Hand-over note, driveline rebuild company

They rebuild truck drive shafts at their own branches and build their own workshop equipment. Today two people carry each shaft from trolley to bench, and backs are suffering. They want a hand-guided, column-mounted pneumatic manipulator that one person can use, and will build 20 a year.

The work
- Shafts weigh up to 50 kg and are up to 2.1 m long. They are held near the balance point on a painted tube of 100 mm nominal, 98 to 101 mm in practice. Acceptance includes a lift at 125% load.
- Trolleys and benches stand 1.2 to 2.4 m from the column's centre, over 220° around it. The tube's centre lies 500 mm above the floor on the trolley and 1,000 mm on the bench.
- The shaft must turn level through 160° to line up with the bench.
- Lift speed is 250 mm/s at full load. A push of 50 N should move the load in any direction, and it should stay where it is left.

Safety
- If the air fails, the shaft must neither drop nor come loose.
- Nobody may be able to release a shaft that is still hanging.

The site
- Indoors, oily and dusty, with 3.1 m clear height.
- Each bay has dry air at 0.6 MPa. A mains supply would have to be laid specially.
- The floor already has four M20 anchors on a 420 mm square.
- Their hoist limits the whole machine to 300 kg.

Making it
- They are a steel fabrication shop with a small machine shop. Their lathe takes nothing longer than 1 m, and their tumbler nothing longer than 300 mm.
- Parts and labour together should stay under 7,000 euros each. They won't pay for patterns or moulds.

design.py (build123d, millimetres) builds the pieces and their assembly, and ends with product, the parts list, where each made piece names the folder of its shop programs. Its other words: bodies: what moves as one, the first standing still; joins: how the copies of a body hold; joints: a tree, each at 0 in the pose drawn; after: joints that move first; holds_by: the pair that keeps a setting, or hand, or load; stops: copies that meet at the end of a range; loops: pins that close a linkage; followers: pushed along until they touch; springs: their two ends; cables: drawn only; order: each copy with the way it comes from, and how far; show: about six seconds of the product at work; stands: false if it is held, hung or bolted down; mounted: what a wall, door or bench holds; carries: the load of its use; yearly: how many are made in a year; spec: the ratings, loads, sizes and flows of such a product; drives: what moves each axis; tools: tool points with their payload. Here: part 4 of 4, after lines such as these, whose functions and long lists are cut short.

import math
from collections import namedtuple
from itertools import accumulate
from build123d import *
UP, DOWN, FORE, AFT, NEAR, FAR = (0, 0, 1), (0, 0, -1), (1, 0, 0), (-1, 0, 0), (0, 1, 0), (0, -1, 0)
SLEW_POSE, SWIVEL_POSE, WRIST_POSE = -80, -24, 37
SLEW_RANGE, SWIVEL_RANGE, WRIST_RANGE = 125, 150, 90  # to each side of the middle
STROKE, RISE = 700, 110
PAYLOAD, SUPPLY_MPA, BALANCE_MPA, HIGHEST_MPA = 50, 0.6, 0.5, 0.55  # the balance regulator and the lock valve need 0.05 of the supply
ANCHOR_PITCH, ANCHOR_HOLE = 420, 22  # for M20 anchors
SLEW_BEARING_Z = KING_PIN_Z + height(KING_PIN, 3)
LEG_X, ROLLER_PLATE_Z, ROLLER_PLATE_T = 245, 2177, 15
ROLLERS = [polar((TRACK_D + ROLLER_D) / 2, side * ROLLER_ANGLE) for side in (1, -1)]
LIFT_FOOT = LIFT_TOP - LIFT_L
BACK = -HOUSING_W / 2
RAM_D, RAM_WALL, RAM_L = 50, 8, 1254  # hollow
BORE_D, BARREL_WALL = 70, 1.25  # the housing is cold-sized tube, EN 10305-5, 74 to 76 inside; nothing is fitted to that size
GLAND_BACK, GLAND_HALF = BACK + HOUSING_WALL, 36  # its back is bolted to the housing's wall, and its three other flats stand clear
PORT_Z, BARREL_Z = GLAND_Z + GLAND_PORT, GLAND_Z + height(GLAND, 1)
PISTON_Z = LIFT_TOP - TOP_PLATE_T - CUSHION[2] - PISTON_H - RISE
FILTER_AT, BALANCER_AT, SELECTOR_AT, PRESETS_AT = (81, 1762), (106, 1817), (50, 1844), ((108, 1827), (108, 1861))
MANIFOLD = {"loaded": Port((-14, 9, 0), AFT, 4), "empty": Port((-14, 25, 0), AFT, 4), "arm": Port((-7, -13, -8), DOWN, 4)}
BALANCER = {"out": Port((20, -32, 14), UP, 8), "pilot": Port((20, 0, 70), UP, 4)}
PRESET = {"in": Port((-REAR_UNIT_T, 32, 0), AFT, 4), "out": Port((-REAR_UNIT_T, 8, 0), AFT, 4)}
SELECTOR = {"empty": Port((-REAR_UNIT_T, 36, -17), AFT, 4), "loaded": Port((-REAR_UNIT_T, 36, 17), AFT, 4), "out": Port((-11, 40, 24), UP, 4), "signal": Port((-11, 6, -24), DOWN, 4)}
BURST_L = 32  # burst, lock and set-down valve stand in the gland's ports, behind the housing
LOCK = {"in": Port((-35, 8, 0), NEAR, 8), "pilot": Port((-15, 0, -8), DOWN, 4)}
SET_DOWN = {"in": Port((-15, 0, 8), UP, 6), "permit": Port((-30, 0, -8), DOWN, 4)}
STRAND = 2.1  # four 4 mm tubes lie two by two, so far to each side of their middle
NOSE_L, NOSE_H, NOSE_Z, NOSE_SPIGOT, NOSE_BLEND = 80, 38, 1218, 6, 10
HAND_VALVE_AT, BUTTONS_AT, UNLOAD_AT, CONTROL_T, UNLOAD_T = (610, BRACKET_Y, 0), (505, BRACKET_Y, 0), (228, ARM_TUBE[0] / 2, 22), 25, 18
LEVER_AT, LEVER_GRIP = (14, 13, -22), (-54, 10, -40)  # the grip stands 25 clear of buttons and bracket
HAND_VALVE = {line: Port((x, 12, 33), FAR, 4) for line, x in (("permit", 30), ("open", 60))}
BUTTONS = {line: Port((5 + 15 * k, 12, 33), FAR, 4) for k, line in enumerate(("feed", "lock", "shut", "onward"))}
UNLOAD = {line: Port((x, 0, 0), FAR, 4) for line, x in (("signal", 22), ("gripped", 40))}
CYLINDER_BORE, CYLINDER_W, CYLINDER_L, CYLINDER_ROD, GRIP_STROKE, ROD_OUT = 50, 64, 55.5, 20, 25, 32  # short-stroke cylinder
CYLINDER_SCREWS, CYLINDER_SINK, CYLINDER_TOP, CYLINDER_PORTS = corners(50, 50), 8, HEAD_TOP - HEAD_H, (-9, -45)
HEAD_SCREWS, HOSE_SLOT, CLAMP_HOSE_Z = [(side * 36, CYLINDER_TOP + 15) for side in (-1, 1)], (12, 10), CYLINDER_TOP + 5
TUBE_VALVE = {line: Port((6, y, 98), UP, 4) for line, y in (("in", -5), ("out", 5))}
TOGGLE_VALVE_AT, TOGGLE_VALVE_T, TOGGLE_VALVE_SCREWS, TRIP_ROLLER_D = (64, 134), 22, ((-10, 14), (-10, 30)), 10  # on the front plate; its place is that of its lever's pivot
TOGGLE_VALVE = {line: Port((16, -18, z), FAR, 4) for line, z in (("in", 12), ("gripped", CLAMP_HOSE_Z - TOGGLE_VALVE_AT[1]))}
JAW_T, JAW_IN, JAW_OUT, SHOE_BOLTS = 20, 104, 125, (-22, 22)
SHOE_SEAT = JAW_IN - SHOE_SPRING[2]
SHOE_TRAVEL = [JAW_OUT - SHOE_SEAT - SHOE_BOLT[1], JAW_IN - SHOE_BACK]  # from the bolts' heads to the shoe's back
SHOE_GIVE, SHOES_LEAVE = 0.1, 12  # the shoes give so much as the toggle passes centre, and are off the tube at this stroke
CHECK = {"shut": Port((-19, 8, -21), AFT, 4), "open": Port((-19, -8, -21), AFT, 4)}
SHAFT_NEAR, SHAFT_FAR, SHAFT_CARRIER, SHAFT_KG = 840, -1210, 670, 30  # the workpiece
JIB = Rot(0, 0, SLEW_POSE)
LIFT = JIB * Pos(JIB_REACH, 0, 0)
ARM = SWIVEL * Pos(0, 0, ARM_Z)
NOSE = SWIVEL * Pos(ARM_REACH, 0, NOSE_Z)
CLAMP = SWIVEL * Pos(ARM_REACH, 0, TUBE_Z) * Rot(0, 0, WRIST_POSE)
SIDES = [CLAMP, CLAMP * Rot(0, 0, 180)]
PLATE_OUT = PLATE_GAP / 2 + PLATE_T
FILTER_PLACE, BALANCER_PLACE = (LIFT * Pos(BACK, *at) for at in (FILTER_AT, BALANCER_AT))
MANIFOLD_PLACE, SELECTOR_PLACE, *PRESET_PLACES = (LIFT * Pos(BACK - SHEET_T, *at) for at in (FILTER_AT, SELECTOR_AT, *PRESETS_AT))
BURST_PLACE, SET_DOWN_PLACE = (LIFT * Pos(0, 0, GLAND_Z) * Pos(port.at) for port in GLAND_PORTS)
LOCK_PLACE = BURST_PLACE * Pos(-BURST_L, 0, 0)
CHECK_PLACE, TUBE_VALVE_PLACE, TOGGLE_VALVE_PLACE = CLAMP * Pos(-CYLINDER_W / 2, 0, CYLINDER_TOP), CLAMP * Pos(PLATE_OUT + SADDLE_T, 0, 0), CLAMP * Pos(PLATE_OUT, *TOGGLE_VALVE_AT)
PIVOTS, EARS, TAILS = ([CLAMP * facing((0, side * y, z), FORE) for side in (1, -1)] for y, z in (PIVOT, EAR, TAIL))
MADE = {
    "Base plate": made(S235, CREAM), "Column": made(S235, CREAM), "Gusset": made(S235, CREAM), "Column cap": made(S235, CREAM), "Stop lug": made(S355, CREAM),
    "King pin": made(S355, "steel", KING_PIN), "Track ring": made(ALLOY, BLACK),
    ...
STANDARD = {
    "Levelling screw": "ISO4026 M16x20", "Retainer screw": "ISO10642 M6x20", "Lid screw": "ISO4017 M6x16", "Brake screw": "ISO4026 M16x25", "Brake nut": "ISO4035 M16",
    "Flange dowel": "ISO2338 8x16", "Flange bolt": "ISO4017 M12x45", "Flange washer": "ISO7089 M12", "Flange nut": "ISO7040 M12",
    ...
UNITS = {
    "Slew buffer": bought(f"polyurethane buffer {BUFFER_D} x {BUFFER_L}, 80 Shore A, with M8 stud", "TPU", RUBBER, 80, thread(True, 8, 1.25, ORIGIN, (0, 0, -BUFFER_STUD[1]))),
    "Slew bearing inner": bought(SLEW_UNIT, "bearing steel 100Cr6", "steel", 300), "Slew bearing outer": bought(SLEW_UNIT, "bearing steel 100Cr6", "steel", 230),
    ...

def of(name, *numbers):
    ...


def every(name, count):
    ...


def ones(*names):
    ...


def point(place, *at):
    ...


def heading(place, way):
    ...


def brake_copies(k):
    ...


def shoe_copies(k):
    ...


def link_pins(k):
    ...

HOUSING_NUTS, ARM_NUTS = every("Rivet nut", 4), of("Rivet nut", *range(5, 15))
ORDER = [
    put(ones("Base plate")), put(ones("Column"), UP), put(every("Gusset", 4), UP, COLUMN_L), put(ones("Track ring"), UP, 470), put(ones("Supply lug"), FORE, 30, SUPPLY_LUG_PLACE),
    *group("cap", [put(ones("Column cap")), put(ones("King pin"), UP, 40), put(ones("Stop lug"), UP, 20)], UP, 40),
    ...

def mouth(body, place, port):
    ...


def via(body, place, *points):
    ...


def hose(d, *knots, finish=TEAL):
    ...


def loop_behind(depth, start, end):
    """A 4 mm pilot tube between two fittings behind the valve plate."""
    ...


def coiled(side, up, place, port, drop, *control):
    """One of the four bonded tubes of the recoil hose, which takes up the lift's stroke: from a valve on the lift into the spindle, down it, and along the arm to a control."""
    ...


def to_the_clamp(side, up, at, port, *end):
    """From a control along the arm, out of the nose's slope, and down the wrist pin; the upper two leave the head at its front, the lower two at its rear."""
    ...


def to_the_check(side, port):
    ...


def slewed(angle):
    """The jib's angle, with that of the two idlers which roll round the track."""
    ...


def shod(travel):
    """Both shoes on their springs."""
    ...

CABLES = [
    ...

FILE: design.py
    hose(8, mouth("jib", BALANCER_PLACE, BALANCER["out"]), *via("jib", LIFT, *((x, BALANCER_AT[0] + BALANCER["out"].at[1], PORT_Z) for x in (BACK + 20, GLAND_BACK - BURST_L + LOCK["in"].at[0]))), mouth("jib", LOCK_PLACE, LOCK["in"])),
    loop_behind(49, (MANIFOLD_PLACE, MANIFOLD["empty"]), (PRESET_PLACES[0], PRESET["in"])),
    loop_behind(62, (MANIFOLD_PLACE, MANIFOLD["loaded"]), (PRESET_PLACES[1], PRESET["in"])),
    loop_behind(48, (PRESET_PLACES[0], PRESET["out"]), (SELECTOR_PLACE, SELECTOR["empty"])),
    loop_behind(48, (PRESET_PLACES[1], PRESET["out"]), (SELECTOR_PLACE, SELECTOR["loaded"])),
    hose(4, mouth("jib", SELECTOR_PLACE, SELECTOR["out"]), *via("jib", SELECTOR_PLACE, Vector(SELECTOR["out"].at) + Vector(0, 0, 48)), *via("jib", BALANCER_PLACE, Vector(BALANCER["pilot"].at) + Vector(0, 0, 29)), mouth("jib", BALANCER_PLACE, BALANCER["pilot"])),
    coiled(1, -1, MANIFOLD_PLACE, MANIFOLD["arm"], 26, BUTTONS_AT, BUTTONS["feed"]),
    coiled(-1, 1, LOCK_PLACE, LOCK["pilot"], 170, BUTTONS_AT, BUTTONS["lock"]),
    coiled(1, 1, SELECTOR_PLACE, SELECTOR["signal"], 30, UNLOAD_AT, UNLOAD["signal"]),
    coiled(-1, -1, SET_DOWN_PLACE, SET_DOWN["permit"], 80, HAND_VALVE_AT, HAND_VALVE["permit"]),
    to_the_clamp(1, -1, BUTTONS_AT, BUTTONS["shut"], *to_the_check(1, CHECK["shut"])),
    to_the_clamp(-1, -1, HAND_VALVE_AT, HAND_VALVE["open"], *to_the_check(-1, CHECK["open"])),
    to_the_clamp(-1, 1, BUTTONS_AT, BUTTONS["onward"], *via("clamp", TUBE_VALVE_PLACE, (TUBE_VALVE["in"].at[0], -STRAND, CLAMP_HOSE_Z)), mouth("clamp", TUBE_VALVE_PLACE, TUBE_VALVE["in"])),
    hose(4, mouth("clamp", TUBE_VALVE_PLACE, TUBE_VALVE["out"]), *via("clamp", TUBE_VALVE_PLACE, (*TUBE_VALVE["out"].at[:2], TOGGLE_VALVE_AT[1] + TOGGLE_VALVE["in"].at[2])), mouth("clamp", TOGGLE_VALVE_PLACE, TOGGLE_VALVE["in"])),
    to_the_clamp(1, 1, UNLOAD_AT, UNLOAD["gripped"], *via("clamp", CLAMP, (PLATE_OUT + TOGGLE_VALVE["gripped"].at[0], STRAND, CLAMP_HOSE_Z)), mouth("clamp", TOGGLE_VALVE_PLACE, TOGGLE_VALVE["gripped"])),
]
LIFT_AREA = math.pi / 4 * (BORE_D**2 - RAM_D**2)
GRIP_FORCE = round(math.pi / 4 * CYLINDER_BORE**2 * SUPPLY_MPA)
TOOL_POINT, ACROSS = point(CLAMP, 0, 0, 0), heading(CLAMP, FORE)

product = {
    "name": "Column-mounted pneumatic manipulator for truck drive shafts",
    "yearly": 20,
    "pieces": {**{name: {"folder": name.lower().replace(" ", "_"), **piece} for name, piece in MADE.items()}, **{name: {"bought": size} for name, size in STANDARD.items()}, **UNITS},
    "bodies": {
        "frame": ones("Base plate", "Column"),
        "jib": ones("Slew bearing outer", "Slew hub", "Bearing retainer", "Shaft seal", "Hub lid", "Grease nipple", "Jib", "Leg", "Roller plate", "Brake lug", "Lift housing", "Top plate", "Foot flange", "Lower guide", "Wiper",
                    "Guide spacer", "Gland", "Rod seal", "Barrel O-ring", "Barrel", "Stroke cushion", "Key bar", "Key flange", "Silencer", "Valve plate", "Filter regulator", "Pilot manifold", "Balance regulator",
                    "Inlet throttle", "Exhaust throttle", "Pressure gauge", "Selector valve", "Lock valve", "Burst valve", "Set-down valve", "Supply splitter", "Hose gland", "Jib grommet") + brake_copies(1)
        + [copy for name in ("Roller stud", "Roller washer", "Roller nut", "Stop horn", "Tip flange", "Flange dowel", "Ball bush", "Preset regulator", "Splitter screw", "Tube clip", "Clip screw") for copy in every(name, 2)]
        + [copy for name in ("Retainer screw", "Lid screw", "Flange bolt", "Flange nut", "Guide screw", "Valve plate screw", "Front unit screw") for copy in every(name, 4)]
        + every("Flange washer", 8) + every("Key screw", 6) + every("Rear unit screw", 6) + HOUSING_NUTS,
        "roller 1": of("Track roller", 1), "roller 2": of("Track roller", 2),
        "ram": ones("Ram", "Piston", "Piston nut", "Guide band", "Piston O-ring", "Stop collar", "Spindle", "Swivel collar", "Seal sleeve", "Brake drum", "Spindle pin") + ["Stroke cushion-2", "Tab washer-2", "Locknut-2"]
        + every("Piston seal", 2) + every("Piston pin", 4) + every("Stop screw", 3) + every("Collar screw", 2) + every("Swivel bearing cone", 2),
        "arm": ones("Arm hub", "Swivel lug", "Swivel stop pin", "Swivel buffer", "Arm", "Arm nose", "Wrist stop pin", "Arm grommet", "Hose bush", "Handle", "Control bracket", "Hand valve", "Button valves", "Unload valve")
        + brake_copies(2) + of("Shaft seal", 2, 3) + [copy for name in ("Swivel bearing cup", "Wrist bush", "Handle washer", "Handle screw", "Unload screw", "Arm cover") for copy in every(name, 2)]
        + every("Side grommet", 6) + every("Bracket screw", 4) + every("Control screw", 4) + every("Cover screw", 4) + ARM_NUTS,
        "lever": ones("Valve lever"),
        "clamp": ones("Clamp head", "Wrist pin", "Wrist washer", "Wrist nut", "Clamp plate", "Port plate", "Clamp cylinder", "Check valve", "Tube valve", "Toggle valve", "Pin bush", "Drive shaft") + of("Hose bush", 2) + every("Plate screw", 8)
        + [copy for name in ("Cylinder screw", "Pivot spacer", "Saddle sleeve", "Saddle screw", "Sensor screw") for copy in every(name, 4)] + [copy for name in ("Saddle", "Tie bar", "Pivot pin", "Pivot washer", "Pivot nut") for copy in every(name, 2)],
        "crosshead": ones("Clamp rod", "Crosshead", "Crosshead screw") + of("Link bush", 1, 3),
        "trip": ones("Roller lever"),
        **{f"jaw {k}": of("Jaw", k) + of("Pivot bush", k) + of("Link bush", 2 * k) + of("Shoe spring", 2 * k - 1, 2 * k) for k in (1, 2)},
        **{f"shoe {k}": shoe_copies(k) for k in (1, 2)},
        **{f"link {k}": of("Toggle link", k, k + 2) + link_pins(k) + of("Link clip", 2 * k - 1, 2 * k) for k in (1, 2)},
    },
    "joins": [
        # MIG welds; track ring and key bar are preheated
        *([*pair, "weld"] for pair in (ones("Column", "Base plate"), ones("Column cap", "Column"), ones("King pin", "Column cap"), ones("Track ring", "Column"), ones("Stop lug", "Column cap"), ones("Supply lug", "Column"),
                                       ones("Jib", "Slew hub"), ones("Stop horn", "Jib"), ("Stop horn-2", "Jib-1"), ones("Tip flange", "Jib"), ones("Leg", "Jib"), ones("Roller plate", "Leg"), ones("Brake lug", "Roller plate"),
                                       ones("Foot flange", "Lift housing"), ones("Top plate", "Lift housing"), ("Tip flange-2", "Lift housing-1"), ones("Key flange", "Key bar"), ones("Arm", "Arm hub"), ones("Arm nose", "Arm"),
                                       ones("Swivel lug", "Arm hub"))),
        *([gusset, other, "weld"] for gusset in every("Gusset", 4) for other in ones("Column", "Base plate")),
        *([*pair, "press"] for pair in (ones("Slew bearing inner", "King pin"), ones("Shaft seal", "Bearing retainer"), ones("Ball bush", "Lower guide"), ("Ball bush-2", "Gland-1"),
                                        ones("Spindle pin", "Ram"), ones("Swivel stop pin", "Swivel lug"), ones("Swivel buffer", "Swivel stop pin"), ones("Wrist stop pin", "Arm nose"),
                                        ones("Hose bush", "Arm nose"), ("Hose bush-2", "Clamp plate-1"), ones("Pin bush", "Wrist pin"))),
        *([*pair, "press"] for k in (1, 2) for pair in ((f"Swivel bearing cup-{k}", "Arm hub-1"), (f"Shaft seal-{k + 1}", "Arm hub-1"), (f"Wrist bush-{k}", "Arm nose-1"),
                                                        (f"Pivot bush-{k}", f"Jaw-{k}"), (f"Link bush-{2 * k}", f"Jaw-{k}"), (f"Link bush-{2 * k - 1}", "Crosshead-1"), (f"Swivel bearing cone-{k}", "Spindle-1"))),
        *([pin, "Ram-1", "press"] for pin in every("Piston pin", 4)),
        *([f"Saddle sleeve-{k}", f"Saddle-{(k + 1) // 2}", "press"] for k in (1, 2, 3, 4)),
        *([nut, tube, "crimp"] for nuts, tube in ((HOUSING_NUTS, "Lift housing-1"), (ARM_NUTS, "Arm-1")) for nut in nuts),  # they are upset behind the wall
        # These threads carry torque or shake, and are locked with anaerobic adhesive
        *([*pair, "glue"] for pair in (ones("Piston nut", "Ram"), ones("Wrist pin", "Clamp head"), ones("Crosshead screw", "Clamp rod"), ones("Brake body", "Brake lug"), ("Brake body-2", "Arm hub-1"))),
        *([screw, collar, "glue"] for screws, collar in ((every("Stop screw", 3), "Stop collar-1"), (every("Collar screw", 2), "Swivel collar-1")) for screw in screws),
        *([f"Shoe bolt-{k}", f"Jaw shoe-{(k + 1) // 2}", "glue"] for k in (1, 2, 3, 4)),
        # Retaining compound takes the play out of the pilot
        ["Spindle-1", "Ram-1", "glue"],
        # Contact adhesive
        ["Stroke cushion-1", "Gland-1", "glue"], ["Stroke cushion-2", "Piston-1", "glue"],
    ],

    "joints": [
        {"name": "slew", "type": "hinge", "on": "frame", "moves": "jib", "at": [0, 0, SLEW_BEARING_Z], "axis": UP, "range": [-SLEW_RANGE, SLEW_RANGE], "holds_by": ones("Brake pad", "Track ring")},
        *({"name": f"roller {k}", "type": "hinge", "on": "jib", "moves": f"roller {k}", "at": point(JIB, x, y, ROLLER_PLATE_Z - 11), "axis": UP} for k, (x, y) in enumerate(ROLLERS, 1)),
        {"name": "lift", "type": "slide", "on": "jib", "moves": "ram", "at": point(LIFT, 0, 0, LIFT_FOOT), "axis": UP, "range": [RISE - STROKE, RISE]},
        {"name": "swivel", "type": "hinge", "on": "ram", "moves": "arm", "at": point(ARM, 0, 0, 0), "axis": UP, "range": [-SWIVEL_RANGE - SWIVEL_POSE, SWIVEL_RANGE - SWIVEL_POSE], "holds_by": ["Brake pad-2", "Brake drum-1"]},
        {"name": "wrist", "type": "hinge", "on": "arm", "moves": "clamp", "at": point(NOSE, 0, 0, NOSE_H / 2), "axis": UP, "range": [-WRIST_RANGE - WRIST_POSE, WRIST_RANGE - WRIST_POSE]},
        {"name": "lever", "type": "hinge", "on": "arm", "moves": "lever", "at": point(ARM * Pos(HAND_VALVE_AT), LEVER_AT), "axis": DOWN, "range": [0, 45], "holds_by": "hand"},
        {"name": "grip", "type": "slide", "on": "clamp", "moves": "crosshead", "at": point(CLAMP, 0, 0, CYLINDER_TOP - CYLINDER_L), "axis": UP, "range": [0, GRIP_STROKE]},
        *({"name": f"jaw {k}", "type": "hinge", "on": "clamp", "moves": f"jaw {k}", "at": point(place, 0, 0, 0), "axis": heading(side, FORE)} for k, (place, side) in enumerate(zip(PIVOTS, SIDES), 1)),
        *({"name": f"link {k}", "type": "hinge", "on": "crosshead", "moves": f"link {k}", "at": point(place, 0, 0, 0), "axis": ACROSS} for k, place in enumerate(EARS, 1)),
        *({"name": f"shoe {k}", "type": "slide", "on": f"jaw {k}", "moves": f"shoe {k}", "at": point(side, 0, JAW_IN, 0), "axis": heading(side, NEAR), "range": SHOE_TRAVEL,
           "after": {"grip": GRIP_STROKE}, "holds_by": "load"} for k, side in enumerate(SIDES, 1)),
        {"name": "trip", "type": "hinge", "on": "clamp", "moves": "trip", "at": point(TOGGLE_VALVE_PLACE, 7, 0, 0), "axis": ACROSS, "range": [-4, 2], "after": {"grip": GRIP_STROKE}},
    ],
    "springs": [{"copy": f"Shoe spring-{2 * k + n}", "from": [f"shoe {k}", point(side, 0, SHOE_SEAT, z)], "to": [f"jaw {k}", point(side, 0, JAW_IN, z)]} for k, side in enumerate(SIDES, 1) for n, z in enumerate(SHOE_BOLTS, -1)],
    "followers": [{"joint": "trip", "between": ones("Roller lever", "Trip pin"), "toward": -1}],
    "loops": [{"between": [f"link {k}", f"jaw {k}"], "at": point(place, 0, 0, 0), "axis": ACROSS} for k, place in enumerate(TAILS, 1)],
    "stops": [
        {"joint": "slew", "at": SLEW_RANGE, "between": ["Stop horn-1", "Slew buffer-1"]}, {"joint": "slew", "at": -SLEW_RANGE, "between": ["Stop horn-2", "Slew buffer-2"]},
        {"joint": "lift", "at": RISE - STROKE, "between": ones("Stop collar", "Stroke cushion")}, {"joint": "lift", "at": RISE, "between": ["Stroke cushion-2", "Top plate-1"]},
        *({"joint": "swivel", "at": side * SWIVEL_RANGE - SWIVEL_POSE, "between": ones("Swivel buffer", "Swivel collar")} for side in (-1, 1)),
        *({"joint": "wrist", "at": side * WRIST_RANGE - WRIST_POSE, "between": ones("Wrist stop pin", "Clamp head")} for side in (-1, 1)),
        *({"joint": "grip", "at": at, "between": ones("Clamp rod", "Clamp cylinder")} for at in (0, GRIP_STROKE)),
        *({"joint": f"shoe {k}", "at": at, "between": [copy, f"Jaw-{k}"]} for k in (1, 2) for at, copy in zip(SHOE_TRAVEL, (f"Shoe bolt-{2 * k}", f"Jaw shoe-{k}"))),
    ],
    "drives": [
        {"joint": "lift", "by": ones("Barrel", "Piston"), "rated": round(LIFT_AREA * BALANCE_MPA), "peak": round(LIFT_AREA * HIGHEST_MPA), "speed": 250, "brake": True},  # the throttles set the speed; the lock valve traps the air, and there is no friction brake
        {"joint": "grip", "by": ones("Clamp cylinder", "Clamp rod"), "rated": GRIP_FORCE, "peak": GRIP_FORCE, "speed": 30, "brake": True},  # opens with 990 N; held by the toggle past centre and the check valve
    ],
    "tools": [{"on": "Clamp head-1", "at": TOOL_POINT, "payload_kg": PAYLOAD}],
    "carries": [{"on": ones("Drive shaft"), "newtons": round((PAYLOAD - SHAFT_KG) * 9.81)}],  # from this shaft's weight up to the rated load
    "cables": CABLES,
    "order": ORDER,
    "show": [
        {"move": {"lift": RISE, **slewed(25)}, "seconds": 1.2},
        {"move": {**slewed(70), "swivel": 80, "wrist": -80}, "seconds": 1.8},
        {"move": {"lift": -400}, "seconds": 1.2},
        {"move": {"lever": 45, **shod(SHOE_GIVE)}, "seconds": 0.2},
        {"move": {"grip": SHOES_LEAVE}, "seconds": 0.3},
        {"move": {"grip": GRIP_STROKE, **shod(SHOE_TRAVEL[0])}, "seconds": 0.3},
        {"move": {"lever": 0}, "seconds": 0.2},
        {"move": {"grip": SHOES_LEAVE, **shod(SHOE_GIVE)}, "seconds": 0.3},
        {"move": {"grip": 0}, "seconds": 0.3},
        {"move": {"lift": 0, **slewed(0), "swivel": 0, "wrist": 0, **shod(0)}, "seconds": 1.8},
    ],
    "stands": False,
    "mounted": ones("Base plate"),  # by four M20 anchors, which belong to the floor
    "spec": {"grams": 250000, "size": [None, None, 2750], "mates": [["Base plate-1", f"holes {ANCHOR_PITCH}"]],
             "flows": [{"of": "air", "bar": 10 * SUPPLY_MPA, "in": point(LOCK_PLACE, LOCK["in"].at[0], 12, 0), "out": point(LIFT, 0, (RAM_D + BORE_D) / 4, PISTON_Z - 40), "bore": 5}]},
}
